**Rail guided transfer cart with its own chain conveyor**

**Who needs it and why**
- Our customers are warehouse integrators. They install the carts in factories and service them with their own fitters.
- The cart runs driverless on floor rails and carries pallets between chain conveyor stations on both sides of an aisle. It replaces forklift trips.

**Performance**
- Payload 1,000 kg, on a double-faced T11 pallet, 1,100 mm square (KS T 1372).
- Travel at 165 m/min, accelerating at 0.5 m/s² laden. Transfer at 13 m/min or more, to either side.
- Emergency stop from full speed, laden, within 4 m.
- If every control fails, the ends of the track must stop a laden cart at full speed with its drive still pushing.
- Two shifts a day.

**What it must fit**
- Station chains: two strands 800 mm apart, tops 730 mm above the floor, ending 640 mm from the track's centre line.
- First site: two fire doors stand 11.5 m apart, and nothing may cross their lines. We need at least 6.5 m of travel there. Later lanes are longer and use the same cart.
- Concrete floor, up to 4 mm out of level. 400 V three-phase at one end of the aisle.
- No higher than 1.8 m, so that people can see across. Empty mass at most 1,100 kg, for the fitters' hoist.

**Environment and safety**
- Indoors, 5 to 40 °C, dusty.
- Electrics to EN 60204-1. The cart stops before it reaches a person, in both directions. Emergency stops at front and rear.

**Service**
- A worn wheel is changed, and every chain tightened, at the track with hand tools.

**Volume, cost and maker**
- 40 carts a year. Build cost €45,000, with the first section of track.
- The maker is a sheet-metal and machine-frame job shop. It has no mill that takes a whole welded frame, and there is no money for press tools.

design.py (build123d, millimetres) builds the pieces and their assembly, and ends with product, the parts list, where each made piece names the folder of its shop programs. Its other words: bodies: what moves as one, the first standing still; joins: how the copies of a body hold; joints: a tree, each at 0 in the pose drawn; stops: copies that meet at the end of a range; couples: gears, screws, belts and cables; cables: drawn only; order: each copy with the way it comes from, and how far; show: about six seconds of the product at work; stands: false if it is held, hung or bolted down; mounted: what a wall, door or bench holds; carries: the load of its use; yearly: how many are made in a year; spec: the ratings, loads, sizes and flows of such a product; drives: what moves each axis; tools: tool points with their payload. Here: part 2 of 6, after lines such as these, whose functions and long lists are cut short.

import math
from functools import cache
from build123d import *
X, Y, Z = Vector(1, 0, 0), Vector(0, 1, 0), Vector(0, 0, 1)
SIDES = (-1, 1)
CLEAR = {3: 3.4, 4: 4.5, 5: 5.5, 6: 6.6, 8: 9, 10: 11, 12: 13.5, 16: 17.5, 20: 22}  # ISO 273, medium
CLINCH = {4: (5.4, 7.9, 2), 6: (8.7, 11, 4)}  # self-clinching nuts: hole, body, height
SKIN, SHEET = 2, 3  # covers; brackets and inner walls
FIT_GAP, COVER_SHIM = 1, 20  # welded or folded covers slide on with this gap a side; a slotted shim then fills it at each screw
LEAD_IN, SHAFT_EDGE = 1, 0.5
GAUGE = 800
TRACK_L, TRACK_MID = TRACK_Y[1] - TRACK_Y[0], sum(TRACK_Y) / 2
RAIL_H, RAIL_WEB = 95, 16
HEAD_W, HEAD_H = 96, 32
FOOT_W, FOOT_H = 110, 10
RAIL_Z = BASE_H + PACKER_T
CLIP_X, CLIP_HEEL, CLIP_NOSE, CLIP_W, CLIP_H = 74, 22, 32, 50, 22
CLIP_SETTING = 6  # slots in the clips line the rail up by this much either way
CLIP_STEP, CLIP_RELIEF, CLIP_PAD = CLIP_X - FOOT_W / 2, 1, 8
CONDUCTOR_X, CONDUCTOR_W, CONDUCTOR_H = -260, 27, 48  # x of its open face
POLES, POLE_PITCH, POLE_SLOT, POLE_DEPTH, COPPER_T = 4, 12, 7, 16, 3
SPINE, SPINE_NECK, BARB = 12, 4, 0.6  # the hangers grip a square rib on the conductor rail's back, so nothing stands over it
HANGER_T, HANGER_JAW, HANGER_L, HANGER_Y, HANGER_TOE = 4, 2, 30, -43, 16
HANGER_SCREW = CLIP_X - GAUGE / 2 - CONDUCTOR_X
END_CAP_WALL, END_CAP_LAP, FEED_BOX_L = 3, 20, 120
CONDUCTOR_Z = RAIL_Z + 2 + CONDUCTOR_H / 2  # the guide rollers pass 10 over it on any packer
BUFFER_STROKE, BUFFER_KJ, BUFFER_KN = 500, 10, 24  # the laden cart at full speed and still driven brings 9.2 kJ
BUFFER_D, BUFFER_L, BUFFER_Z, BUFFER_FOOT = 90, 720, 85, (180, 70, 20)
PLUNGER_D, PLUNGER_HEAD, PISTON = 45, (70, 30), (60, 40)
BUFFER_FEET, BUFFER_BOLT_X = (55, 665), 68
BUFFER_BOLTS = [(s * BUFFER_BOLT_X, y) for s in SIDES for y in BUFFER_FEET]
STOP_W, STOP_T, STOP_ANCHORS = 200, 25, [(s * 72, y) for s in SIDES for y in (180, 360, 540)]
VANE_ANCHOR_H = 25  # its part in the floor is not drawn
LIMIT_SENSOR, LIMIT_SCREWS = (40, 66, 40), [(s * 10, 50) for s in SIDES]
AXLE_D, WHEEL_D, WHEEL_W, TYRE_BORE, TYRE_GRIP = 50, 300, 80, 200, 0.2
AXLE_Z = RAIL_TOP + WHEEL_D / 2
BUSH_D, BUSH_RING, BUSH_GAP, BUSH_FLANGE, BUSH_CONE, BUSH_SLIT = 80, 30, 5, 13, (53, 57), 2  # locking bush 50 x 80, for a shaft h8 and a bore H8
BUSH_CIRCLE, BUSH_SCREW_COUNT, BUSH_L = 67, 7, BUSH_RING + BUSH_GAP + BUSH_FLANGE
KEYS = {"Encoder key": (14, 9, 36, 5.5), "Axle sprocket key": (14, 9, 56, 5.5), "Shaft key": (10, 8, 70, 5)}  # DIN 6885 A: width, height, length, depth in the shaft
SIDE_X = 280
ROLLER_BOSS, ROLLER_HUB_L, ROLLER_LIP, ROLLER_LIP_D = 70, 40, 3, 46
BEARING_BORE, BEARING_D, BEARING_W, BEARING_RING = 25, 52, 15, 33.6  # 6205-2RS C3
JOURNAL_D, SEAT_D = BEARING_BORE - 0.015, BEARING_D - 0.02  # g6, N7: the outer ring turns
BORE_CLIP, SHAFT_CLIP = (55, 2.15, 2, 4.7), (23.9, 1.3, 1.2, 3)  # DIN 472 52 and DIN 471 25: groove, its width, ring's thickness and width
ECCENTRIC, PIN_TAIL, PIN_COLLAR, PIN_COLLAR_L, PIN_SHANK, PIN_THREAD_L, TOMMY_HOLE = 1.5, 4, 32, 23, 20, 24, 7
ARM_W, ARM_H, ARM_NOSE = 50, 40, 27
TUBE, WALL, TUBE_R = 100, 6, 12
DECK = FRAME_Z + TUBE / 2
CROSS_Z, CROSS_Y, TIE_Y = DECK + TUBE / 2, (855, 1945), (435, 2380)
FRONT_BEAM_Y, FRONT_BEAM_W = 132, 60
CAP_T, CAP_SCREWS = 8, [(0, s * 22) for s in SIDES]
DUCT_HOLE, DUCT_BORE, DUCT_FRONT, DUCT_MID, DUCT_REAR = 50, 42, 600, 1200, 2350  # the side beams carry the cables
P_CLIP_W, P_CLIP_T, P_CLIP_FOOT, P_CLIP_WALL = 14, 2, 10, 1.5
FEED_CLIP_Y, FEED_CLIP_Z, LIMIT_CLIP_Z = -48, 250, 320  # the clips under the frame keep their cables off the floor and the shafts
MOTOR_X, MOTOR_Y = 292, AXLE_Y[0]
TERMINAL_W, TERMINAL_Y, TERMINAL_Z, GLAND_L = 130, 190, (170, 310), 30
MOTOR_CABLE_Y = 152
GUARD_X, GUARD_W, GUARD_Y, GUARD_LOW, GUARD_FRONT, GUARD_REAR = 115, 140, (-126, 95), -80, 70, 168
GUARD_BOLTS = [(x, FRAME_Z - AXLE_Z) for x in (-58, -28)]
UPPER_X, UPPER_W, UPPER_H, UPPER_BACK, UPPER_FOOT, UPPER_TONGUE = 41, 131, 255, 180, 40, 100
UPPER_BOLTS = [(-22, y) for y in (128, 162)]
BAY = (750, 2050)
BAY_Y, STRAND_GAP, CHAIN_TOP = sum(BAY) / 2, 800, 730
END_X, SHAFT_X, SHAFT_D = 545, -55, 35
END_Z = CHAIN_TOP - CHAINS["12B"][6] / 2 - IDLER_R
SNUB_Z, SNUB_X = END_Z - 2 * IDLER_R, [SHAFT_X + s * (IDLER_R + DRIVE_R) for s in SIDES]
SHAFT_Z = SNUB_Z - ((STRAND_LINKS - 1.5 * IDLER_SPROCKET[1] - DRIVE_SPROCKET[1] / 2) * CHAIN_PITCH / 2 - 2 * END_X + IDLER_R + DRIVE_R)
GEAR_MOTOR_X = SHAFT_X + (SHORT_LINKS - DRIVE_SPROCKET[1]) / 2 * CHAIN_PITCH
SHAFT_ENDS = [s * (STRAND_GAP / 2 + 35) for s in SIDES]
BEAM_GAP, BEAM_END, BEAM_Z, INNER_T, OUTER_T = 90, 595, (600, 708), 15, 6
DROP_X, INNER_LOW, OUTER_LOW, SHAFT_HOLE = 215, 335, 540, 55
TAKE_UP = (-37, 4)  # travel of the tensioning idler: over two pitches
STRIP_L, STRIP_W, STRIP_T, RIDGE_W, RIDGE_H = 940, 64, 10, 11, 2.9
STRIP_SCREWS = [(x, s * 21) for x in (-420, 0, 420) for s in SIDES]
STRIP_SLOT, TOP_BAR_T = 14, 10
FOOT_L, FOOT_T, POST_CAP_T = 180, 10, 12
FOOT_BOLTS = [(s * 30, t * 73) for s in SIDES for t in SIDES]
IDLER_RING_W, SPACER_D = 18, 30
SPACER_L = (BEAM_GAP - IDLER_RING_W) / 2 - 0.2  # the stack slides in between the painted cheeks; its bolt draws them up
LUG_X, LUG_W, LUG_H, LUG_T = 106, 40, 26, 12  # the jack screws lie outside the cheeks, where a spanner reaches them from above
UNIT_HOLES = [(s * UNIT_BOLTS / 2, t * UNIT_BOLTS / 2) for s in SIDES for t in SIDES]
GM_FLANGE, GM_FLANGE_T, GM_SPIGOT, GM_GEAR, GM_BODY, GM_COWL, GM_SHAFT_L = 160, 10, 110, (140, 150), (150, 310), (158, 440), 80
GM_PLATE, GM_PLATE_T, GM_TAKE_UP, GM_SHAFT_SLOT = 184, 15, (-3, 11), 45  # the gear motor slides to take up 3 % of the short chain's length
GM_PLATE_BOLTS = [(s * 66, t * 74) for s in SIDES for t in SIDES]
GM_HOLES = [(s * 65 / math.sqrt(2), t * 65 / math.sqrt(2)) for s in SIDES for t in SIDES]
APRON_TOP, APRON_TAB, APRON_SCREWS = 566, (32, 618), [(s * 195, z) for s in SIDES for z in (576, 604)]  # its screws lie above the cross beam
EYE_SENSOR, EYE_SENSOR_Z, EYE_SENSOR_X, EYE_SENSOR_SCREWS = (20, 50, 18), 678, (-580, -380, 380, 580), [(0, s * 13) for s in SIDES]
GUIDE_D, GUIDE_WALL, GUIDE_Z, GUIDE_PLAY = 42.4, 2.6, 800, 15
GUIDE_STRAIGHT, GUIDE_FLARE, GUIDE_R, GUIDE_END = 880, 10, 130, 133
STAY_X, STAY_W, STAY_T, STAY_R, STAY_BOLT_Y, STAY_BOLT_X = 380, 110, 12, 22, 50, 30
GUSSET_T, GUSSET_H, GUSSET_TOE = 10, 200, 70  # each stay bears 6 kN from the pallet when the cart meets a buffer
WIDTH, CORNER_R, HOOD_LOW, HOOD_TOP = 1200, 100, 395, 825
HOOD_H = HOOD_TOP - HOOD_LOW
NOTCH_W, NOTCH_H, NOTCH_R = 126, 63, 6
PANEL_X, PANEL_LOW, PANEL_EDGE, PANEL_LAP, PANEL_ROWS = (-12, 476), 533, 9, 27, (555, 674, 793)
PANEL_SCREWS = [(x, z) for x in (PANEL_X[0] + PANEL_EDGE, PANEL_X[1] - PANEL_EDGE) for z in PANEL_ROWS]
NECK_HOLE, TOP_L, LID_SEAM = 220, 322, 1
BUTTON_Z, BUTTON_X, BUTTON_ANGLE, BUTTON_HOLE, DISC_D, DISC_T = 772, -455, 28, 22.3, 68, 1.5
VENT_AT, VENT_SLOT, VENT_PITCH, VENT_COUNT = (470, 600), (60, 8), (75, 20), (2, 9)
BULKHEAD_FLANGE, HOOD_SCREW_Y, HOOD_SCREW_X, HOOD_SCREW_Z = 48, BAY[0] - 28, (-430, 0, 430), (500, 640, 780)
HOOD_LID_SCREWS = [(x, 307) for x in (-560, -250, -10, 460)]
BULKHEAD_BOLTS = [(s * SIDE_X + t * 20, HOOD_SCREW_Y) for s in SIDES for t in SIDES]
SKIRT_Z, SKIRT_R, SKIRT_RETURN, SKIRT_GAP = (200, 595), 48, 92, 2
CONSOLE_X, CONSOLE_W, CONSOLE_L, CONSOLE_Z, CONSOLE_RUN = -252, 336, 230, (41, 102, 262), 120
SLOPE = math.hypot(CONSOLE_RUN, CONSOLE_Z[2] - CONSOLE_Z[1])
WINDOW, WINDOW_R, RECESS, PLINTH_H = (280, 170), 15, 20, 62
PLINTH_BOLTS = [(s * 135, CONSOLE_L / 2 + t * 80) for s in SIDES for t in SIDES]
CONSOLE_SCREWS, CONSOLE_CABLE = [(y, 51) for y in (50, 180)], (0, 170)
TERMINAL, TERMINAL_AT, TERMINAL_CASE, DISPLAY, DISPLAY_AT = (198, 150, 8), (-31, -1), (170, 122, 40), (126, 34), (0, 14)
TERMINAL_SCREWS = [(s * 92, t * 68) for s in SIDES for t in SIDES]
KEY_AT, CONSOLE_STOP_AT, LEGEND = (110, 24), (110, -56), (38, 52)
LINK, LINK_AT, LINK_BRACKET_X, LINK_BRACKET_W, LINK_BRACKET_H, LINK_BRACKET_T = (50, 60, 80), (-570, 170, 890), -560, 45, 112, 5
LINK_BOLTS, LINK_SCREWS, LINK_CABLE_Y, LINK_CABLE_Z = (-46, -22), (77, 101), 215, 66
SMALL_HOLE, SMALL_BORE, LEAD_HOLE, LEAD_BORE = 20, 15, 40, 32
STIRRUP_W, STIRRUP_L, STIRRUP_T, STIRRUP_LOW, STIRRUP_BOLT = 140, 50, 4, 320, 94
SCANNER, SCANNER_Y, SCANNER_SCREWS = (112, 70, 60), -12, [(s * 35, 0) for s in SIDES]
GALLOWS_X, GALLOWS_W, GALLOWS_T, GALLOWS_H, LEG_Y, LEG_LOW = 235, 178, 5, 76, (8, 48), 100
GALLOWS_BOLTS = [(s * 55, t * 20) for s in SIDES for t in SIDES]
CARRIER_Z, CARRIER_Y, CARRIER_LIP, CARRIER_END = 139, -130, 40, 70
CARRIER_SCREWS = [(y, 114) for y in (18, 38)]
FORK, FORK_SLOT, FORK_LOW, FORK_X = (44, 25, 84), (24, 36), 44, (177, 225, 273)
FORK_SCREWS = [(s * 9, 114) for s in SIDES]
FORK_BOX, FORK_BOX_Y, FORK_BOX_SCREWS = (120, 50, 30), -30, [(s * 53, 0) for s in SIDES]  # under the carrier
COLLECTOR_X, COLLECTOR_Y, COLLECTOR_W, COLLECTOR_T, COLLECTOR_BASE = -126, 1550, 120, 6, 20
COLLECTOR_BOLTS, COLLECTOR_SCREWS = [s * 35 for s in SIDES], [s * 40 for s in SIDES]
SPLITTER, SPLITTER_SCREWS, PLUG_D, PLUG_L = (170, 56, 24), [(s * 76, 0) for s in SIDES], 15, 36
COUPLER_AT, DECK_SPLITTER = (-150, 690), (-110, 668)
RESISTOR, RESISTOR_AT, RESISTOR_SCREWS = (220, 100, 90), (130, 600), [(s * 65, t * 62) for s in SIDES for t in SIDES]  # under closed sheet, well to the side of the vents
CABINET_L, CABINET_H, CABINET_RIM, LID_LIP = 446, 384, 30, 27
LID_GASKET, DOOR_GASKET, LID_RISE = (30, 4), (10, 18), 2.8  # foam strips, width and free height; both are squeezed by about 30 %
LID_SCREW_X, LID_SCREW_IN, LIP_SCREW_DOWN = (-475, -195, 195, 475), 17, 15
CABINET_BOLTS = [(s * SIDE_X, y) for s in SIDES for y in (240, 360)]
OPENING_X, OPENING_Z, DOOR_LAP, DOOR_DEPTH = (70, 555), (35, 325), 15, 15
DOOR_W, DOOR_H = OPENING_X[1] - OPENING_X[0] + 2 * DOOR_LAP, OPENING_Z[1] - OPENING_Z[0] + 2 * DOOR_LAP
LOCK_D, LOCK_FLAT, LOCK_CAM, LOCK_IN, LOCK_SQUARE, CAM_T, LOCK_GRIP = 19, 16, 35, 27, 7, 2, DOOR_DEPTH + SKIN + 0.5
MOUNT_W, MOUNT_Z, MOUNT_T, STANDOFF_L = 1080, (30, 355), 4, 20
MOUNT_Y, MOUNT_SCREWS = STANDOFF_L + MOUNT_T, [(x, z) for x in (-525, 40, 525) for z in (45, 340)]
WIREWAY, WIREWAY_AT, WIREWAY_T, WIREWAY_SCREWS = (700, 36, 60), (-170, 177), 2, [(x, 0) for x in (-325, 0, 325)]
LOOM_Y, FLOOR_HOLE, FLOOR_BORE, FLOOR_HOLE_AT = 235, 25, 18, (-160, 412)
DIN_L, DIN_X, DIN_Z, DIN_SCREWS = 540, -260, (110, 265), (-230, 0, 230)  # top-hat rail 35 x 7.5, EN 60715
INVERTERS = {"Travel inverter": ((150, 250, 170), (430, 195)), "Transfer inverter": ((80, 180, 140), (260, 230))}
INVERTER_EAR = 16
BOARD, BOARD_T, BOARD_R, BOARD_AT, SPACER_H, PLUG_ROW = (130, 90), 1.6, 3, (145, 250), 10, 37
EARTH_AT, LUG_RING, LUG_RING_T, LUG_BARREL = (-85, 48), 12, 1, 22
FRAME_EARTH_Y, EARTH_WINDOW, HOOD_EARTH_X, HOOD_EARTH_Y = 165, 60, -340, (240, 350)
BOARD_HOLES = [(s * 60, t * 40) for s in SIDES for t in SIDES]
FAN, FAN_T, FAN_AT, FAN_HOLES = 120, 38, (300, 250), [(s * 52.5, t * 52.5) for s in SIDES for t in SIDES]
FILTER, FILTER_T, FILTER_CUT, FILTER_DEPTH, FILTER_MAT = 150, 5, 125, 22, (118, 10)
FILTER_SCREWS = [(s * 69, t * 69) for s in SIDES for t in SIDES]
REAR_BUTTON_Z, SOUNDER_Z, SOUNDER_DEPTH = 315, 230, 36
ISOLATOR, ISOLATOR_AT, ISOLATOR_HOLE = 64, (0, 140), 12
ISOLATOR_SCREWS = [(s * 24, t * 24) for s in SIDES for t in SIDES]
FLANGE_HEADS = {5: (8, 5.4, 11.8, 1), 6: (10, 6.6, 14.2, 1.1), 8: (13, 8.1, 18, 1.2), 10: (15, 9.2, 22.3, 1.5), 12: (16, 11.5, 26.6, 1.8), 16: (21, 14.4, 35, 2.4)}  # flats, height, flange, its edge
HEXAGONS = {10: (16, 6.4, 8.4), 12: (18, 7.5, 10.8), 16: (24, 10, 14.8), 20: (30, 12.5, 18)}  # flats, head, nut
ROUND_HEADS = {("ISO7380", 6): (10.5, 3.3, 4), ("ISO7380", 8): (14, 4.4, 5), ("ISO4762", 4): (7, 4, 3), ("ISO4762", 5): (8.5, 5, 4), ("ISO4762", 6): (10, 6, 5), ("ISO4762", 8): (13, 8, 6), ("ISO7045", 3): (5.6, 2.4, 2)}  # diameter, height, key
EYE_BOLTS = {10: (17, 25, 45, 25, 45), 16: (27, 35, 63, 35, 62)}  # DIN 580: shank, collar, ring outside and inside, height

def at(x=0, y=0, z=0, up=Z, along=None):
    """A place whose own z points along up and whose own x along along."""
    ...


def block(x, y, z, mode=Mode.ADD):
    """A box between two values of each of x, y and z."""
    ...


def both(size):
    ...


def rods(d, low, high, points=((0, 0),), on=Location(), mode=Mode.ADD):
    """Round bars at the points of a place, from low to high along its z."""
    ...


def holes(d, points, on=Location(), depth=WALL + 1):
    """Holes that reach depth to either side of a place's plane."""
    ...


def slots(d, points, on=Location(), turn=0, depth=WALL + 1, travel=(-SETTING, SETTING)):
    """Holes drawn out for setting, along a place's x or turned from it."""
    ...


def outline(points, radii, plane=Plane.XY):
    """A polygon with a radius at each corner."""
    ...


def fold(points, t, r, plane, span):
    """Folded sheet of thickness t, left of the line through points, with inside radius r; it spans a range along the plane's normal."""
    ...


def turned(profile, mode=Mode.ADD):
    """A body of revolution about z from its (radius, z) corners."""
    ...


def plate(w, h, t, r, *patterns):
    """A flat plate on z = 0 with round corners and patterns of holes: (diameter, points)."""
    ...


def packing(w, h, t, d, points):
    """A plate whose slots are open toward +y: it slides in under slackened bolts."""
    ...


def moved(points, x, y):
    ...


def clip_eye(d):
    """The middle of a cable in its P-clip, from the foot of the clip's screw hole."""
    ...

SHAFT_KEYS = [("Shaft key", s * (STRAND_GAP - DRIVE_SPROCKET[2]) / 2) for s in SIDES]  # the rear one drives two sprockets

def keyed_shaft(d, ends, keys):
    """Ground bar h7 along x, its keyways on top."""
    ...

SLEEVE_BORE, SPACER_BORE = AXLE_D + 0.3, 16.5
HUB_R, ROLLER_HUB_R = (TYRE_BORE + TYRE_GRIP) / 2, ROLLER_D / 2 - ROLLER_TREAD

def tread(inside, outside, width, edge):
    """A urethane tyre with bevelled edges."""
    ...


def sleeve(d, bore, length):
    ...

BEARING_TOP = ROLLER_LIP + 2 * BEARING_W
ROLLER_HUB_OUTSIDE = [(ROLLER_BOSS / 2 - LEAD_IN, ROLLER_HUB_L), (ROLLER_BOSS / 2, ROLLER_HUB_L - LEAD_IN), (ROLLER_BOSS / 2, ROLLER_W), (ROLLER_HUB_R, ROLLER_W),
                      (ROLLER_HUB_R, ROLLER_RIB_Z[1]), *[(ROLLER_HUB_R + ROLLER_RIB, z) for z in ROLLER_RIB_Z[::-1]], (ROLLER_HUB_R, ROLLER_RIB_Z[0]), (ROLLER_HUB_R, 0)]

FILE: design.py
ROLLER_HUB_INSIDE = [(SEAT_D / 2 + LEAD_IN, ROLLER_HUB_L), (SEAT_D / 2, ROLLER_HUB_L - LEAD_IN), (SEAT_D / 2, ROLLER_LIP), (ROLLER_LIP_D / 2, ROLLER_LIP), (ROLLER_LIP_D / 2, 0)]


def make_roller_hub():
    with BuildPart() as part:
        turned(ROLLER_HUB_OUTSIDE + ROLLER_HUB_INSIDE[::-1])
        rods(BORE_CLIP[0], BEARING_TOP, BEARING_TOP + BORE_CLIP[1], mode=Mode.SUBTRACT)
    return part.part


JOURNAL_END = -2 * BEARING_W - PIN_TAIL
SHANK_END = PIN_COLLAR_L + ARM_H - 4
PIN_END = SHANK_END + 4 + PIN_THREAD_L
PIN_JOURNAL = [(JOURNAL_D / 2 - LEAD_IN, JOURNAL_END), (JOURNAL_D / 2, JOURNAL_END + LEAD_IN), (JOURNAL_D / 2, 0), (PIN_COLLAR / 2, 0), (PIN_COLLAR / 2, PIN_COLLAR_L)]
PIN_STEM = [(8 - 1.5, PIN_END), (8, PIN_END - 1.5), (8, SHANK_END), (PIN_SHANK / 2 - LEAD_IN, SHANK_END), (PIN_SHANK / 2 - 0.02, SHANK_END - LEAD_IN), (PIN_SHANK / 2 - 0.02, PIN_COLLAR_L)]


def make_roller_pin():
    """Its stem is eccentric to the journal: turned by a tommy bar, it sets the roller's play."""
    with BuildPart() as stem:
        turned([(0, PIN_END), *PIN_STEM, (0, PIN_COLLAR_L)])
    with BuildPart() as part:
        turned([(0, JOURNAL_END), *PIN_JOURNAL, (0, PIN_COLLAR_L)])
        add(Pos(0, -ECCENTRIC) * stem.part)
        clip_z = -2 * BEARING_W
        turned([(SHAFT_CLIP[0] / 2, clip_z), (BEARING_BORE, clip_z), (BEARING_BORE, clip_z - 1.5), (SHAFT_CLIP[0] / 2, clip_z - 1.5)], Mode.SUBTRACT)
        holes(TOMMY_HOLE, [(0, 0.65 * PIN_COLLAR_L)], at(up=X), PIN_COLLAR)
    return part.part


def make_chain_guard():
    front, rear = GUARD_Y
    with BuildPart() as part:
        fold([(front, GUARD_FRONT), (front, GUARD_LOW), (rear, GUARD_LOW), (rear, GUARD_REAR)], SHEET, SHEET, Plane.YZ, both(GUARD_W))
        holes(CLEAR[6], GUARD_BOLTS, at(0, rear, 0, -Y))
    return part.part


def make_chain_guard_side():
    front, rear, low, slot = GUARD_Y[0] + SHEET, GUARD_Y[1] - SHEET, GUARD_LOW + SHEET, AXLE_D / 2 + 5
    with BuildPart() as part:
        points = [(front, GUARD_FRONT), (front, low), (rear, low), (rear, GUARD_FRONT), (slot, GUARD_FRONT), (slot, -slot), (-slot, -slot), (-slot, GUARD_FRONT)]
        extrude(outline(points, [0, SHEET, SHEET, 0, 5, 25, 25, 5]), amount=SHEET, dir=Z)
    return part.part


def make_upper_chain_guard():
    """Stands on the tie beam at z = 0 and slides off toward -x; its tongue shuts the lower guard's left slot. Its right side is open to the gear unit."""
    (front, rear), bend, axle = GUARD_Y, 2 * SHEET, AXLE_Z - DECK
    with BuildPart() as part:
        fold([(UPPER_W, UPPER_BACK), (0, UPPER_BACK), (0, front), (UPPER_W, front)], SHEET, SHEET, Plane.XY, (bend, UPPER_H - bend))
        fold([(0, rear - 5), (0, front), (UPPER_W, front)], SHEET, SHEET, Plane.XY, (axle + GUARD_FRONT + 2, bend))
        fold([(UPPER_W, UPPER_H), (0, UPPER_H), (0, bend)], SHEET, SHEET, Plane.XZ, (bend - UPPER_BACK, -front - bend))
        fold([(-UPPER_FOOT, 0), (SHEET, 0), (SHEET, 2 * bend)], SHEET, SHEET, Plane.XZ, (bend - UPPER_BACK, -rear - 15))
        block((0, SHEET), both(UPPER_TONGUE), (axle + AXLE_D / 2 + 5, 0))
        holes(CLEAR[6], UPPER_BOLTS)
    return part.part


# Chain conveyor: the cheeks are drawn with their y at the height above the floor

END_IDLERS = [(s * END_X, END_Z) for s in SIDES]


def cheek(t, low):
    right = [(DROP_X, low), (DROP_X, BEAM_Z[0]), (BEAM_END, BEAM_Z[0]), (BEAM_END, BEAM_Z[1])]
    extrude(outline(right + [(-u, v) for u, v in right[::-1]], [20, 8, 20, 8, 8, 20, 8, 20]), amount=t, dir=Z)
    holes(16.5, [*END_IDLERS, (SNUB_X[0], SNUB_Z)], depth=t)
    slots(16.5, [(SNUB_X[1], SNUB_Z)], depth=t, travel=TAKE_UP)


def make_drive_cheek():
    with BuildPart() as part:
        cheek(INNER_T, INNER_LOW)
        holes(SHAFT_HOLE, [(SHAFT_X, SHAFT_Z)], depth=INNER_T)
        holes(12, moved(UNIT_HOLES, SHAFT_X, SHAFT_Z), depth=INNER_T)
        slots(GM_SHAFT_SLOT, [(GEAR_MOTOR_X, SHAFT_Z)], depth=INNER_T, travel=GM_TAKE_UP)
        holes(10, moved(GM_PLATE_BOLTS, GEAR_MOTOR_X, SHAFT_Z), depth=INNER_T)
        holes(4, [p for x in EYE_SENSOR_X for p in moved(EYE_SENSOR_SCREWS, x, EYE_SENSOR_Z)] + moved(SPLITTER_SCREWS, *DECK_SPLITTER), depth=INNER_T)
    return part.part


def make_motor_plate():
    back, forth = GM_TAKE_UP
    with BuildPart() as part:
        with Locations((-(back + forth) / 2, 0)):
            add(plate(GM_PLATE, GM_PLATE, GM_PLATE_T, 10))
        holes(GM_SPIGOT + 0.4, [(0, 0)], depth=GM_PLATE_T)
        holes(8, GM_HOLES, depth=GM_PLATE_T)
        slots(CLEAR[10], GM_PLATE_BOLTS, depth=GM_PLATE_T, travel=(-forth, -back))
    return part.part


def make_plain_cheek():
    with BuildPart() as part:
        cheek(OUTER_T, OUTER_LOW)
        holes(6, APRON_SCREWS)
    return part.part


def make_top_bar():
    with BuildPart() as part:
        block(both(STRIP_L), both(BEAM_GAP), (0, TOP_BAR_T))
        holes(6, STRIP_SCREWS, depth=TOP_BAR_T)
    return part.part


def make_beam_foot():
    return plate(TUBE, FOOT_L, FOOT_T, 8, (CLEAR[10], FOOT_BOLTS))


def make_tension_lug():
    return plate(LUG_W, LUG_H, LUG_T, 2, (10, [(0, 0)]))


def make_wear_strip():
    """The chain's rollers run on the ridge; the slots let the strip grow."""
    with BuildPart() as part:
        block(both(STRIP_L), both(STRIP_W), (0, STRIP_T))
        block(both(STRIP_L), both(RIDGE_W), (STRIP_T, STRIP_T + RIDGE_H))
        with BuildSketch():
            with Locations(*STRIP_SCREWS):
                SlotOverall(STRIP_SLOT, CLEAR[6])
        extrude(amount=STRIP_T, mode=Mode.SUBTRACT)
    return part.part


def make_idler_spacer():
    return sleeve(SPACER_D, SPACER_BORE, SPACER_L)


def make_conveyor_shaft():
    return keyed_shaft(SHAFT_D, SHAFT_ENDS, SHAFT_KEYS)


def make_drive_apron():
    """Covers a strand's drive sprockets, and comes off downward; y = 0 lies on the plain cheek."""
    deep, bend = OUTER_T + BEAM_GAP - 2, 2 * SKIN
    with BuildPart() as part:
        fold([(-SKIN, APRON_TOP), (-SKIN, INNER_LOW), (deep, INNER_LOW)], SKIN, SKIN, Plane.YZ, (bend - DROP_X, DROP_X - bend))
        fold([(-DROP_X, deep), (-DROP_X, -SKIN), (DROP_X, -SKIN), (DROP_X, deep)], SKIN, SKIN, Plane.XY, (INNER_LOW + bend, OUTER_LOW - 2))
        for s in SIDES:
            block((s * (DROP_X - bend), s * (DROP_X - bend - APRON_TAB[0])), (-SKIN, 0), (APRON_TOP, APRON_TAB[1]))
        fillet(part.edges().filter_by(Axis.Y).group_by(Axis.Z)[-1], 5)
        holes(CLEAR[6], APRON_SCREWS, at(up=-Y))
    return part.part


def make_load_guide():
    """Its ends flare toward -y."""
    with BuildPart() as part:
        with BuildLine() as path:
            middle = Line((-GUIDE_STRAIGHT / 2, 0), (GUIDE_STRAIGHT / 2, 0))
            for s in SIDES:
                bend = JernArc(middle @ (s > 0), (s, 0), GUIDE_R, -s * GUIDE_FLARE)
                Line(bend @ 1, bend @ 1 + (bend % 1) * GUIDE_END)
        line = path.wire()
        with BuildSketch(Plane(line @ 0, z_dir=line % 0)):
            Circle(GUIDE_D / 2)
            Circle(GUIDE_D / 2 - GUIDE_WALL, mode=Mode.SUBTRACT)
        sweep(path=line)
    return part.part


STAY_H = GUIDE_Z - DECK - TUBE - POST_CAP_T


def make_guide_stay():
    """y = 0 lies under the guide's axis."""
    back = -GUIDE_D / 2 - STAY_T
    with BuildPart() as part:
        fold([(back, STAY_H + 15), (back, 0), (STAY_BOLT_Y + 25, 0)], STAY_T, STAY_R, Plane.YZ, both(STAY_W))
        holes(CLEAR[10], [(s * STAY_BOLT_X, STAY_BOLT_Y) for s in SIDES], depth=STAY_T)
    return part.part


def make_stay_gusset():
    """Stands in the stay's bend; drawn in the stay's y and z."""
    back = -GUIDE_D / 2
    with BuildPart() as part:
        points = [(back, STAY_T + STAY_R), (back + STAY_R, STAY_T), (GUSSET_TOE, STAY_T), (GUSSET_TOE, STAY_T + GUSSET_T), (back + GUSSET_T, GUSSET_H), (back, GUSSET_H)]
        extrude(outline(points, 0), amount=GUSSET_T, dir=Z)
    return part.part


# Covers

CORNER = math.radians(BUTTON_ANGLE)
BUTTONS = [at(BUTTON_X, 0, BUTTON_Z, -Y),
           at(WIDTH / 2 - CORNER_R * (1 - math.sin(CORNER)), CORNER_R * (1 - math.cos(CORNER)), BUTTON_Z, Vector(math.sin(CORNER), -math.cos(CORNER), 0), Vector(math.cos(CORNER), math.sin(CORNER), 0))]
OPENING = (PANEL_X[0] + PANEL_LAP, PANEL_X[1] - PANEL_LAP)


def make_hood():
    """The front and both sides in one sheet; z = 0 is its lower edge."""
    half, floor = WIDTH / 2, Pos(0, 0, -HOOD_LOW)
    with BuildPart() as part:
        fold([(-half, BAY[0]), (-half, 0), (half, 0), (half, BAY[0])], SKIN, CORNER_R - SKIN, Plane.XY, (0, HOOD_H))
        with Locations(*[(s * GAUGE / 2, 0, 0) for s in SIDES]):
            Box(NOTCH_W, 4 * SKIN, 2 * NOTCH_H, mode=Mode.SUBTRACT)
        fillet(part.edges().filter_by(Axis.Y).filter_by_position(Axis.X, *both(GAUGE + NOTCH_W + 1)), NOTCH_R)
        block(OPENING, (0, SKIN), (PANEL_LOW + PANEL_LAP - HOOD_LOW, HOOD_H), Mode.SUBTRACT)
        block((PANEL_X[0] - 1, PANEL_X[1] + 1), (0, SKIN), (HOOD_H - SKIN, HOOD_H), Mode.SUBTRACT)  # room for the panel's bend
        holes(CLINCH[6][0], PANEL_SCREWS, floor * at(up=-Y))
        for button in BUTTONS:
            holes(BUTTON_HOLE, [(0, 0)], floor * button)
        holes(CLEAR[8], moved(CAP_SCREWS, FRONT_BEAM_Y, CROSS_Z), floor * at(up=X), WIDTH)
        holes(CLEAR[6], [(HOOD_SCREW_Y, z) for z in HOOD_SCREW_Z], floor * at(up=X), WIDTH)
    return part.part


CONSOLE_HOLE = (CONSOLE_X + CONSOLE_CABLE[0], CONSOLE_CABLE[1])
LINK_HOLE, MOTOR_HOLE = (LINK_BRACKET_X, LINK_CABLE_Y), (MOTOR_X, MOTOR_Y + MOTOR_CABLE_Y)


def top_plate(side, edge):
    """The hood's welded top, from one side wall to an edge of the service opening."""
    wall = side * (WIDTH / 2 - SKIN)
    extrude(outline([(wall, TOP_L), (wall, SKIN), (edge, SKIN), (edge, TOP_L)], [0, CORNER_R - SKIN, 0, 5]), amount=SHEET, dir=Z)
    holes(CLINCH[6][0], [(x, y) for x, y in HOOD_LID_SCREWS if side * (x - edge) > 0])


def make_hood_top():
    with BuildPart() as part:
        top_plate(-1, OPENING[0])
        holes(CLINCH[6][0], moved(PLINTH_BOLTS, CONSOLE_X, 0) + [(LINK_BRACKET_X, LINK_AT[1] + y) for y in LINK_BOLTS])
        holes(SMALL_HOLE, [CONSOLE_HOLE, LINK_HOLE])
    return part.part


def make_hood_corner():
    with BuildPart() as part:
        top_plate(1, OPENING[1])
    return part.part


def make_hood_lid():
    """Draws off backward from round the motor's neck and leads; the hood then draws off forward."""
    half, front = WIDTH / 2, MOTOR_Y + LID_SEAM
    with BuildPart() as part:
        extrude(outline([(-half, front), (half, front), (half, BAY[0]), (-half, BAY[0])], 3), amount=SKIN, dir=Z)
        holes(NECK_HOLE, [(MOTOR_X, MOTOR_Y)])
        holes(LEAD_HOLE, [MOTOR_HOLE])
        slots(LEAD_HOLE / 2, [(MOTOR_X, MOTOR_Y)], turn=90, travel=(0, MOTOR_CABLE_Y))
        holes(CLEAR[6], HOOD_LID_SCREWS + [(x, HOOD_SCREW_Y) for x in HOOD_SCREW_X])
        with BuildSketch():  # vents; nothing lies under them, so what falls in drops to the floor
            with Locations(VENT_AT):
                with GridLocations(*VENT_PITCH, *VENT_COUNT):
                    SlotOverall(*VENT_SLOT)
        extrude(amount=SKIN, mode=Mode.SUBTRACT)
    return part.part


def make_cover_shim():
    with BuildPart() as part:
        packing(COVER_SHIM, COVER_SHIM, FIT_GAP, CLEAR[8], [(0, 0)])
    return part.part


def make_service_panel():
    """z = 0 lies on the hood's top."""
    with BuildPart() as part:
        fold([(MOTOR_Y, SKIN), (-SKIN, SKIN), (-SKIN, PANEL_LOW - HOOD_TOP)], SKIN, SKIN, Plane.YZ, PANEL_X)
        holes(NECK_HOLE, [(MOTOR_X, MOTOR_Y)])
        holes(CLEAR[6], moved(PANEL_SCREWS, 0, -HOOD_TOP), at(up=-Y))
    return part.part


def make_bulkhead():
    """The hood's rear wall: y = 0 is its back, z = 0 stands on the frame."""
    half, high, flange, bend = WIDTH / 2 - SKIN - FIT_GAP, HOOD_TOP - DECK, -BULKHEAD_FLANGE, 2 * SHEET
    back, screws = at(0, 0, -DECK, -Y), HOOD_SCREW_Y - BAY[0]
    with BuildPart() as part:
        fold([(flange, 0), (0, 0), (0, high), (flange, high)], SHEET, SHEET, Plane.YZ, (bend - half, half - bend))
        fold([(half, flange), (half, 0), (-half, 0), (-half, flange)], SHEET, SHEET, Plane.XY, (bend, high - bend))
        holes(CLEAR[6], moved(BULKHEAD_BOLTS, 0, -BAY[0]))
        holes(CLINCH[6][0], [(x, screws) for x in HOOD_SCREW_X], at(z=high))
        holes(CLINCH[6][0], [(screws, z - DECK) for z in HOOD_SCREW_Z], at(up=X), WIDTH)
        holes(CLINCH[6][0], moved(RESISTOR_SCREWS, *RESISTOR_AT), back)
        holes(CLINCH[4][0], moved(SPLITTER_SCREWS, *COUPLER_AT), back)
    return part.part


def make_side_skirt():
    """x = 0 is its outer face, z = 0 its lower edge."""
    half = (BAY[1] - BAY[0]) / 2 - SKIRT_GAP
    with BuildPart() as part:
        fold([(-SKIRT_RETURN, -half), (0, -half), (0, half), (-SKIRT_RETURN, half)], SKIN, SKIRT_R, Plane.XY, (0, SKIRT_Z[1] - SKIRT_Z[0]))
        holes(CLEAR[8], [p for y in CROSS_Y for p in moved(CAP_SCREWS, y - BAY_Y, CROSS_Z - SKIRT_Z[0])], at(up=X))
    return part.part


CONSOLE_LINE = [(CONSOLE_L, CONSOLE_Z[0]), (CONSOLE_L, CONSOLE_Z[2]), (CONSOLE_RUN, CONSOLE_Z[2]), (0, CONSOLE_Z[1]), (0, CONSOLE_Z[0])]
DESK = at(0, CONSOLE_RUN / 2, (CONSOLE_Z[1] + CONSOLE_Z[2]) / 2, Vector(0, CONSOLE_Z[1] - CONSOLE_Z[2], CONSOLE_RUN) / SLOPE)
CONSOLE_IN = CONSOLE_W - 2 * SKIN


def make_console_shell():
    with BuildPart() as part:
        fold(CONSOLE_LINE, SKIN, SKIN, Plane.YZ, both(CONSOLE_IN))
        with BuildSketch(Plane(DESK)):
            RectangleRounded(*WINDOW, WINDOW_R)
        extrude(amount=-SKIN, mode=Mode.SUBTRACT)
    return part.part


def make_console_side():
    with BuildPart() as part:
        extrude(outline(CONSOLE_LINE, [0, 2 * SKIN, 2 * SKIN, 2 * SKIN, 0]), amount=SKIN, dir=Z)
        holes(CLEAR[6], CONSOLE_SCREWS)
    return part.part


def make_console_panel():
    with BuildPart() as part:
        block(both(CONSOLE_IN), both(SLOPE), (0, SKIN))
        with Locations(TERMINAL_AT):
            Box(TERMINAL_CASE[0] + 1, TERMINAL_CASE[1] + 1, 4 * SKIN, mode=Mode.SUBTRACT)
        holes(CLEAR[4], moved(TERMINAL_SCREWS, *TERMINAL_AT))
        holes(BUTTON_HOLE, [KEY_AT, CONSOLE_STOP_AT])
    return part.part


def make_console_plinth():
    half, front, back, bend = CONSOLE_IN / 2 - FIT_GAP, SKIN + FIT_GAP, CONSOLE_L - SKIN - FIT_GAP, 2 * SHEET
    with BuildPart() as part:
        fold([(front, PLINTH_H), (front, 0), (back, 0), (back, PLINTH_H)], SHEET, SHEET, Plane.YZ, (bend - half, half - bend))
        fold([(-half, PLINTH_H), (-half, 0), (half, 0), (half, PLINTH_H)], SHEET, SHEET, Plane.XZ, (bend - back, -front - bend))
        holes(CLEAR[6], PLINTH_BOLTS)
        holes(LEAD_HOLE, [CONSOLE_CABLE])
        holes(CLINCH[6][0], CONSOLE_SCREWS, at(up=X), CONSOLE_W)
    return part.part


def make_link_bracket():
    """y = 0 carries the optical link's back."""
    t = LINK_BRACKET_T
    with BuildPart() as part:
        fold([(-LINK[1], 0), (t, 0), (t, LINK_BRACKET_H)], t, t, Plane.YZ, both(LINK_BRACKET_W))
        holes(CLEAR[6], [(0, y) for y in LINK_BOLTS])
        holes(CLEAR[4], [(LINK_AT[0] - LINK_BRACKET_X, z) for z in LINK_SCREWS], at(up=-Y))
    return part.part


def make_sensor_stirrup():
    half, high, tip = STIRRUP_W / 2, DECK - STIRRUP_LOW - STIRRUP_T, STIRRUP_BOLT + 14
    with BuildPart() as part:
        fold([(-tip, high), (-half, high), (-half, 0), (half, 0), (half, high), (tip, high)], STIRRUP_T, STIRRUP_T, Plane.XZ, both(STIRRUP_L))
        holes(CLEAR[6], [(s * STIRRUP_BOLT, 0) for s in SIDES], at(z=high))
        holes(CLEAR[4], SCANNER_SCREWS)
    return part.part


GALLOWS_Y = FRONT_BEAM_Y - FRONT_BEAM_W / 2


def make_sensor_gallows():
    """Bolted to the front beam at y = 0; its two legs hang between the rails to just below their tops."""
    half, front, low = GALLOWS_W / 2, LEG_Y[0] - GALLOWS_Y, LEG_LOW - CROSS_Z
    with BuildPart() as part:
        fold([(half, front), (half, 0), (-half, 0), (-half, front)], GALLOWS_T, GALLOWS_T, Plane.XY, both(GALLOWS_H))
        for s in SIDES:
            block((s * half, s * (half - GALLOWS_T)), (front, LEG_Y[1] - GALLOWS_Y), (low, 0))
        slots(CLEAR[6], GALLOWS_BOLTS, at(up=-Y))
        slots(CLEAR[5], moved(CARRIER_SCREWS, -GALLOWS_Y, -CROSS_Z), at(up=X), 90, GALLOWS_W)
    return part.part


def make_fork_carrier():
    """z = 0 is its top."""
    half, t = GALLOWS_W / 2 - GALLOWS_T, GALLOWS_T
    with BuildPart() as part:
        fold([(LEG_Y[1], 0), (CARRIER_Y, 0), (CARRIER_Y, -CARRIER_LIP)], t, t, Plane.YZ, (2 * t - half, CARRIER_END))
        fold([(half, -CARRIER_LIP), (half, 0), (-half, 0), (-half, -CARRIER_LIP)], t, t, Plane.XZ, (-LEG_Y[1], 0))
        holes(5, moved(CARRIER_SCREWS, 0, -CARRIER_Z), at(up=X), GALLOWS_W)
        holes(4, [p for x in FORK_X for p in moved(FORK_SCREWS, x - GALLOWS_X, -CARRIER_Z)], at(0, CARRIER_Y, 0, -Y))
        holes(CLEAR[4], moved(FORK_BOX_SCREWS, 0, FORK_BOX_Y))
    return part.part


def make_collector_bracket():
    """z = 0 lies under the left side beam, x = 0 carries the collector."""
    beam, low = -SIDE_X - COLLECTOR_X, CONDUCTOR_Z - CONDUCTOR_H / 2 + 4 - (DECK - TUBE)
    with BuildPart() as part:
        fold([(COLLECTOR_T, low), (COLLECTOR_T, 0), (beam - 35, 0)], COLLECTOR_T, 8, Plane.XZ, both(COLLECTOR_W))
        holes(CLEAR[6], [(beam, y) for y in COLLECTOR_BOLTS])
        slots(CLEAR[6], [(y, CONDUCTOR_Z - (DECK - TUBE)) for y in COLLECTOR_SCREWS], at(up=X), 90)
        holes(6, [(FEED_CLIP_Y, FEED_CLIP_Z - (DECK - TUBE))], at(up=X))
    return part.part


# Cabinet: y = 0 is its front wall, z = 0 stands on the frame

CABINET_W = WIDTH - 4 * SKIN
LID_SCREWS = [(x, CABINET_L - LID_SCREW_IN) for x in LID_SCREW_X]
LID_Z = CABINET_H + LID_RISE
LIP_SCREWS = [(x, LID_Z - LIP_SCREW_DOWN) for x in LID_SCREW_X]

def make_cabinet_shell():
    with BuildPart() as part:
        line = [(0, CABINET_H), (0, 0), (CABINET_L, 0), (CABINET_L, CABINET_H), (CABINET_L - CABINET_RIM, CABINET_H)]
        fold(line, SKIN, SKIN, Plane.YZ, both(CABINET_W))
        with BuildSketch(Plane.XZ.offset(-CABINET_L)):
            with Locations(*[(s * sum(OPENING_X) / 2, sum(OPENING_Z) / 2) for s in SIDES]):
                RectangleRounded(OPENING_X[1] - OPENING_X[0], OPENING_Z[1] - OPENING_Z[0], 10)
        extrude(amount=SKIN, mode=Mode.SUBTRACT)
        holes(CLEAR[6], CABINET_BOLTS)
        holes(EARTH_WINDOW, [(-SIDE_X, FRAME_EARTH_Y + LUG_BARREL - 3)])  # for the frame's earth lug
        holes(DUCT_HOLE + 12, [(s * SIDE_X, DUCT_REAR - BAY[1]) for s in SIDES])
        holes(FLOOR_HOLE, [FLOOR_HOLE_AT])
        holes(CLINCH[6][0], LID_SCREWS, at(z=CABINET_H))
        holes(CLINCH[6][0], LIP_SCREWS + MOUNT_SCREWS, at(up=-Y))
        holes(BUTTON_HOLE, [(0, REAR_BUTTON_Z), (0, SOUNDER_Z)], at(0, CABINET_L, 0, -Y))
        holes(ISOLATOR_HOLE, [ISOLATOR_AT], at(0, CABINET_L, 0, -Y))
        holes(CLEAR[4], moved(ISOLATOR_SCREWS, *ISOLATOR_AT), at(0, CABINET_L, 0, -Y))
    return part.part


def make_cabinet_side():
    with BuildPart() as part:
        with BuildSketch():
            RectangleRounded(CABINET_L, CABINET_H, 2 * SKIN, align=Align.MIN)
            with Locations(FAN_AT):
                RectangleRounded(FILTER_CUT, FILTER_CUT, 2, mode=Mode.SUBTRACT)
        extrude(amount=SKIN)
        holes(CLINCH[4][0], moved(FILTER_SCREWS, *FAN_AT))
    return part.part


def make_cabinet_lid():
    """z = 0 lies on its gasket."""
    half, back, low, bend = WIDTH / 2 + SKIN, CABINET_L + 2 * FIT_GAP + SKIN, SKIN - LID_LIP, 2 * SKIN
    with BuildPart() as part:
        fold([(back, low), (back, SKIN), (-SKIN, SKIN), (-SKIN, low)], SKIN, SKIN, Plane.YZ, (bend - half, half - bend))
        fold([(half, low), (half, SKIN), (-half, SKIN), (-half, low)], SKIN, SKIN, Plane.XZ, (bend - back, -SKIN))
        holes(CLEAR[6], LID_SCREWS)
        holes(CLEAR[6], moved(LIP_SCREWS, 0, -LID_Z), at(up=-Y))
    return part.part


LOCK_X = DOOR_LAP + LOCK_IN - DOOR_W / 2


def make_cabinet_door():
    """A shallow pan with its rim on z = 0; hinged at +x."""
    w, h, bend = DOOR_W / 2, DOOR_H / 2, 2 * SKIN
    with BuildPart() as part:
        fold([(w, 0), (w, DOOR_DEPTH), (-w, DOOR_DEPTH), (-w, 0)], SKIN, SKIN, Plane.XZ, (bend - h, h - bend))
        fold([(h, 0), (h, DOOR_DEPTH), (-h, DOOR_DEPTH), (-h, 0)], SKIN, SKIN, Plane.YZ, (bend - w, w - bend))
        with BuildSketch(Plane.XY.offset(DOOR_DEPTH)):
            with Locations((LOCK_X, 0)):
                Circle(LOCK_D / 2 + 0.1)
                Rectangle(2 * LOCK_D, LOCK_FLAT + 0.2, mode=Mode.INTERSECT)
        extrude(amount=-SKIN, mode=Mode.SUBTRACT)
    return part.part


def inverter_screws(size):
    return [(s * (size[0] / 2 - 12), t * (size[1] + INVERTER_EAR) / 2) for s in SIDES for t in SIDES]


def make_mounting_plate():
    """It is fitted out and wired on the bench."""
    face = at(0, MOUNT_Y, 0, -Y)
    with BuildPart() as part:
        block(both(MOUNT_W), (STANDOFF_L, MOUNT_Y), MOUNT_Z)
        fillet(part.edges().filter_by(Axis.Y), 5)
        holes(CLEAR[6], MOUNT_SCREWS, face)
        holes(4, [(DIN_X + x, z) for x in DIN_SCREWS for z in DIN_Z] + moved(WIREWAY_SCREWS, *WIREWAY_AT), face)
        holes(4, [p for size, place in INVERTERS.values() for p in moved(inverter_screws(size), *place)], face)
        holes(3, moved(BOARD_HOLES, *BOARD_AT), face)
        holes(CLINCH[6][0], [EARTH_AT], face)
    return part.part


def make_interface_board():
    return plate(*BOARD, BOARD_T, BOARD_R, (3.2, BOARD_HOLES))


# Bought parts

def hexagon(flats, low, high, mode=Mode.ADD, on=Location()):
    with BuildSketch(Plane(on * Pos(0, 0, low))) as sketch:
        RegularPolygon(flats / 2, 6, major_radius=False)
    extrude(sketch.sketch, amount=high - low, mode=mode)


@cache
def make_screw(standard, d, length):
    tip = min(0.6, 0.12 * d)
    with BuildPart() as part:
        turned([(0, -length), (d / 2 - tip, -length), (d / 2, tip - length), (d / 2, 0), (0, 0)])
        if standard == "DIN6921":
            flats, high, flange, edge = FLANGE_HEADS[d]
            hexagon(flats, 0, high)
            turned([(0, 0), (flange / 2, 0), (flange / 2, edge), (0.45 * flats, edge + 0.22 * (flange - flats)), (0, edge)])
        elif standard == "ISO4017":
            hexagon(HEXAGONS[d][0], 0, HEXAGONS[d][1])
        elif standard == "ISO4026":
            hexagon(d / 2, -0.4 * d, 0, Mode.SUBTRACT)
        else:
            across, high, key = ROUND_HEADS[standard, d]
            rods(across, 0, high)
            fillet(part.edges().group_by(Axis.Z)[-1], 0.1 * d if standard == "ISO4762" else min(0.8 * high, across / 2 - 0.6 * key))
            hexagon(key, 0.4 * high, high, Mode.SUBTRACT)
    return part.part


def make_nut(d):
    with BuildPart() as part:
        hexagon(HEXAGONS[d][0], 0, HEXAGONS[d][2])
        holes(d, [(0, 0)], depth=d)
    return part.part


def make_flange_nut(d):
    """DIN 6923: as high as its thread is wide."""
    flats, _, flange, edge = FLANGE_HEADS[d]
    with BuildPart() as part:
        hexagon(flats, 0, d)
        rods(flange, 0, edge)
        holes(d, [(0, 0)], depth=d)
    return part.part


def make_vane_anchor():
    with BuildPart() as part:
        rods(8, 0, VANE_ANCHOR_H)
        chamfer(part.edges().group_by(Axis.Z)[-1], LEAD_IN)
    return part.part


def make_clinch_nut(d):
    hole, body, high = CLINCH[d]
    with BuildPart() as part:
        turned([(d / 2, -0.9), (hole / 2, -0.9), (hole / 2, 0), (body / 2, 0), (body / 2, high), (d / 2, high)])
    return part.part


def make_cable_clip(d):
    """The cable, of diameter d, runs along y."""
    eye = at(*clip_eye(d), Y)
    with BuildPart() as part:
        block((-P_CLIP_W / 2, clip_eye(d).X), both(P_CLIP_W), (0, P_CLIP_T))
        rods(d + 2 * P_CLIP_WALL - 0.2, *both(P_CLIP_W), on=eye)
        holes(d + 0.2, [(0, 0)], eye, P_CLIP_W)
        holes(CLEAR[6], [(0, 0)])
    return part.part


def make_board_spacer():
    with BuildPart() as part:
        hexagon(5.5, 0, SPACER_H)
        rods(3, -6, 0)
        holes(3, [(0, 0)], at(z=SPACER_H), 6)
    return part.part


def make_eye_bolt(d):
    shank, collar, outer, inner, high = EYE_BOLTS[d]
    wire = (outer - inner) / 2
    with BuildPart() as part:
        turned([(0, -shank), (d / 2, -shank), (d / 2, 0), (collar / 2, 0), (collar / 2, 0.3 * d), (0.28 * wire, 0.7 * d), (0, 0.7 * d)])
        with Locations(at(0, 0, high - outer / 2 + 1, Y)):
            Torus((outer - wire) / 2, wire / 2)
    return part.part


def make_key(name):
    w, high, length, _ = KEYS[name]
    with BuildPart() as part:
        with BuildSketch():
            SlotOverall(length, w)
        extrude(amount=high)
    return part.part


def ring(d, bore, low, high):
    with BuildPart() as part:
        turned([(bore / 2, low), (d / 2, low), (d / 2, high), (bore / 2, high)])
    return part.part


def washer(d, bore, t):
    return ring(d, bore, 0, t)


def make_circlip(size, inside):
    groove, _, t, w = size
    with BuildPart() as part:
        add(ring(groove, groove - 2 * w, 0, t) if inside else ring(groove + 2 * w, groove, 0, t))
        block(both(1.5 * w), (-groove, 0), (0, t), Mode.SUBTRACT)
    return part.part


def make_grommet(hole, bore, t):
    """The wall lies from z = 0 down to -t."""
    lip, r, rim = 2, hole / 2, 0.575 * hole + 1
    with BuildPart() as part:
        turned([(bore / 2, lip), (rim, lip), (rim, 0), (r, 0), (r, -t), (rim, -t), (rim, -t - lip), (bore / 2, -t - lip)])
    return part.part


def make_rail():
    right = [(FOOT_W / 2, 0), (FOOT_W / 2, FOOT_H), (RAIL_WEB / 2, FOOT_H), (RAIL_WEB / 2, RAIL_H - HEAD_H - 6), (HEAD_W / 2, RAIL_H - HEAD_H), (HEAD_W / 2, RAIL_H)]
    radii = [0, 0, 12, 10, 2, 3]
    with BuildPart() as part:
        extrude(outline(right + [(-u, v) for u, v in right[::-1]], radii + radii[::-1], Plane.XZ), amount=TRACK_L / 2, both=True)
    return part.part


def make_rail_clip():
    with BuildPart() as part:
        block((-CLIP_HEEL, CLIP_NOSE), both(CLIP_W), (0, CLIP_H))
        block((CLIP_STEP, CLIP_NOSE), both(CLIP_W), (0, FOOT_H), Mode.SUBTRACT)  # the nose bears on the rail's foot
        block((CLIP_PAD - CLIP_HEEL, CLIP_NOSE), both(CLIP_W), (0, CLIP_RELIEF), Mode.SUBTRACT)  # the bolt draws it down between nose and heel
        slots(CLEAR[12], [(0, 0)], depth=CLIP_H, travel=both(2 * CLIP_SETTING))
    return part.part


POLE_Z = [(k - (POLES - 1) / 2) * POLE_PITCH for k in range(POLES)]


def make_conductor_housing():
    back = -CONDUCTOR_W
    with BuildPart() as part:
        block((back, 0), both(TRACK_L), both(CONDUCTOR_H))
        block((back - SPINE_NECK, back), both(TRACK_L), both(SPINE - 2 * BARB))
        block((back - SPINE, back - SPINE_NECK), both(TRACK_L), both(SPINE))
        for z in POLE_Z:
            block((-POLE_DEPTH - COPPER_T, 0), both(TRACK_L), (z - POLE_SLOT / 2, z + POLE_SLOT / 2), Mode.SUBTRACT)
    return part.part


def make_conductor_bar():
    with BuildPart() as part:
        block((-POLE_DEPTH - COPPER_T, -POLE_DEPTH), both(TRACK_L), both(POLE_SLOT))
    return part.part


def make_conductor_end(length):
    """Shuts the end of the conductor rail at y = 0; the long one holds the feed terminals."""
    wall = END_CAP_WALL
    with BuildPart() as part:
        block((-CONDUCTOR_W - wall, wall), (-END_CAP_LAP, length), both(CONDUCTOR_H + 2 * wall))
        block((-CONDUCTOR_W, 0), (-END_CAP_LAP, 0), both(CONDUCTOR_H), Mode.SUBTRACT)
        block((-CONDUCTOR_W - wall, 0), (-END_CAP_LAP, 0), both(SPINE), Mode.SUBTRACT)
        if length > wall:
            rods(28, length, length + GLAND_L, on=at(-CONDUCTOR_W / 2, 0, 0, Y))  # gland for the plant's supply cable
    return part.part


def make_conductor_hanger():
    """It stands on the rail's packer, and its slot follows the rail's setting. The conductor rail snaps in from +x."""
    half, back, low, toe = SPINE / 2, -CONDUCTOR_W, RAIL_Z - CONDUCTOR_Z, HANGER_SCREW - HANGER_TOE
    root, catch, tip = back - SPINE, back - SPINE_NECK, back - LEAD_IN
    with BuildPart() as part:
        points = [(toe, low), (back, low), (back, -half), (root, -half), (root, half), (catch, half), (catch, half - BARB), (tip, half), (tip, half + HANGER_JAW),
                  (root - HANGER_T, half + HANGER_JAW), (root - HANGER_T, low + HANGER_T), (toe, low + HANGER_T)]
        extrude(outline(points, 0, Plane.XZ), amount=HANGER_L / 2, both=True)
        slots(CLEAR[6], [(HANGER_SCREW, 0)], at(z=low), travel=both(2 * CLIP_SETTING))
    return part.part


def make_collector():
    """Sprung arms press two carbon shoes on each conductor bar, earth too (EN 60204-1), and float with the tyres' give; x = 0 is its back. Drawn as one body"""
    face = CONDUCTOR_X - COLLECTOR_X
    with BuildPart() as part:
        block((-COLLECTOR_BASE, 0), both(COLLECTOR_W - 10), both(CONDUCTOR_H - 2))
        for z in POLE_Z:
            for s in SIDES:
                arm = [(-COLLECTOR_BASE, s * 15), (-COLLECTOR_BASE, s * 40), (face + 12, s * 110), (face + 12, s * 85)]
                extrude(outline(arm, 0, Plane.XY.offset(z)), amount=4, both=True)
                block((face - POLE_DEPTH, face + 14), (s * 60, s * 135), (z - POLE_SLOT / 2 + 1, z + POLE_SLOT / 2 - 1))
        holes(6, [(y, 0) for y in COLLECTOR_SCREWS], at(up=X), COLLECTOR_BASE - 2)
        rods(22, 0, CONDUCTOR_H / 2 + 20, [(-COLLECTOR_BASE / 2 - 2, 0)])  # cable gland
    return part.part


BUFFER_AXIS = at(z=BUFFER_Z, up=Y)


def make_buffer_body():
    w, length, t = BUFFER_FOOT
    with BuildPart() as part:
        rods(BUFFER_D, 0, BUFFER_L, on=BUFFER_AXIS)
        for y in BUFFER_FEET:
            with Locations((0, y, STOP_T)):
                block(both(w), both(length), (0, t))
                block(both(BUFFER_D - 10), both(length), (t, BUFFER_Z - STOP_T))
        holes(CLEAR[16], BUFFER_BOLTS, depth=STOP_T + t)
        holes(PLUNGER_D + 0.1, [(0, 0)], BUFFER_AXIS, PISTON[1])
        rods(PISTON[0] + 0.1, PISTON[1], BUFFER_L - t, on=BUFFER_AXIS, mode=Mode.SUBTRACT)
    return part.part


def make_buffer_plunger():
    """Drawn run out, as its gas charge keeps it."""
    with BuildPart() as part:
        rods(PLUNGER_HEAD[0], -BUFFER_STROKE - PLUNGER_HEAD[1], -BUFFER_STROKE, on=BUFFER_AXIS)
        chamfer(part.edges().filter_by(GeomType.CIRCLE), 2)
        rods(PLUNGER_D, -BUFFER_STROKE, PISTON[1], on=BUFFER_AXIS)
        rods(PISTON[0], PISTON[1], 4 * PISTON[1], on=BUFFER_AXIS)
    return part.part


def make_limit_sensor():
    """z = 0 is its back; it looks along -y, and its slots set the gap."""
    w, high, deep = LIMIT_SENSOR
    with BuildPart() as part:
        block(both(w), (0, high), (0, deep))
        fillet(part.edges().filter_by(Axis.Y), 3)
        rods(PLUG_D, 0, PLUG_L, on=at(0, high, deep / 2, Y))
        slots(CLEAR[5], LIMIT_SCREWS, turn=90, depth=deep)
    return part.part


def make_wheel_tyre():
    return tread(HUB_R - 0.04, WHEEL_D / 2, WHEEL_W, 3)  # the band's free bore is TYRE_BORE: it is drawn stretched on its hub


BUSH_SCREWS = [tuple(place.position)[:2] for place in PolarLocations(BUSH_CIRCLE / 2, BUSH_SCREW_COUNT)]


def make_bush_cone():
    """The locking bush's slit inner ring. Its screws draw the outer ring up the cone, which shuts on the axle."""
    (thin, thick), rim, under = [d / 2 for d in BUSH_CONE], (BUSH_D - LEAD_IN) / 2, BUSH_L - BUSH_FLANGE
    with BuildPart() as part:
        turned([(AXLE_D / 2, 0), (thin, 0), (thick, BUSH_RING), (thick, under), (rim, under), (rim, BUSH_L), (AXLE_D / 2, BUSH_L)])
        holes(CLEAR[8], BUSH_SCREWS, at(z=BUSH_L), BUSH_FLANGE)
        holes(BUSH_D, [(0, 0)], depth=BUSH_GAP / 2)  # its tip stays off the hub's shoulder
        block((-BUSH_D, 0), both(BUSH_SLIT), (0, BUSH_L), Mode.SUBTRACT)
    return part.part


def make_bush_ring():
    """The locking bush's slit outer ring, which spreads in the hub."""
    with BuildPart() as part:
        turned([(BUSH_CONE[0] / 2, 0), (BUSH_D / 2 - LEAD_IN, 0), (BUSH_D / 2, LEAD_IN), (BUSH_D / 2, BUSH_RING), (BUSH_CONE[1] / 2, BUSH_RING)])
        holes(8, BUSH_SCREWS, depth=BUSH_RING)
        block((-BUSH_D, 0), both(BUSH_SLIT), (0, BUSH_RING), Mode.SUBTRACT)
    return part.part
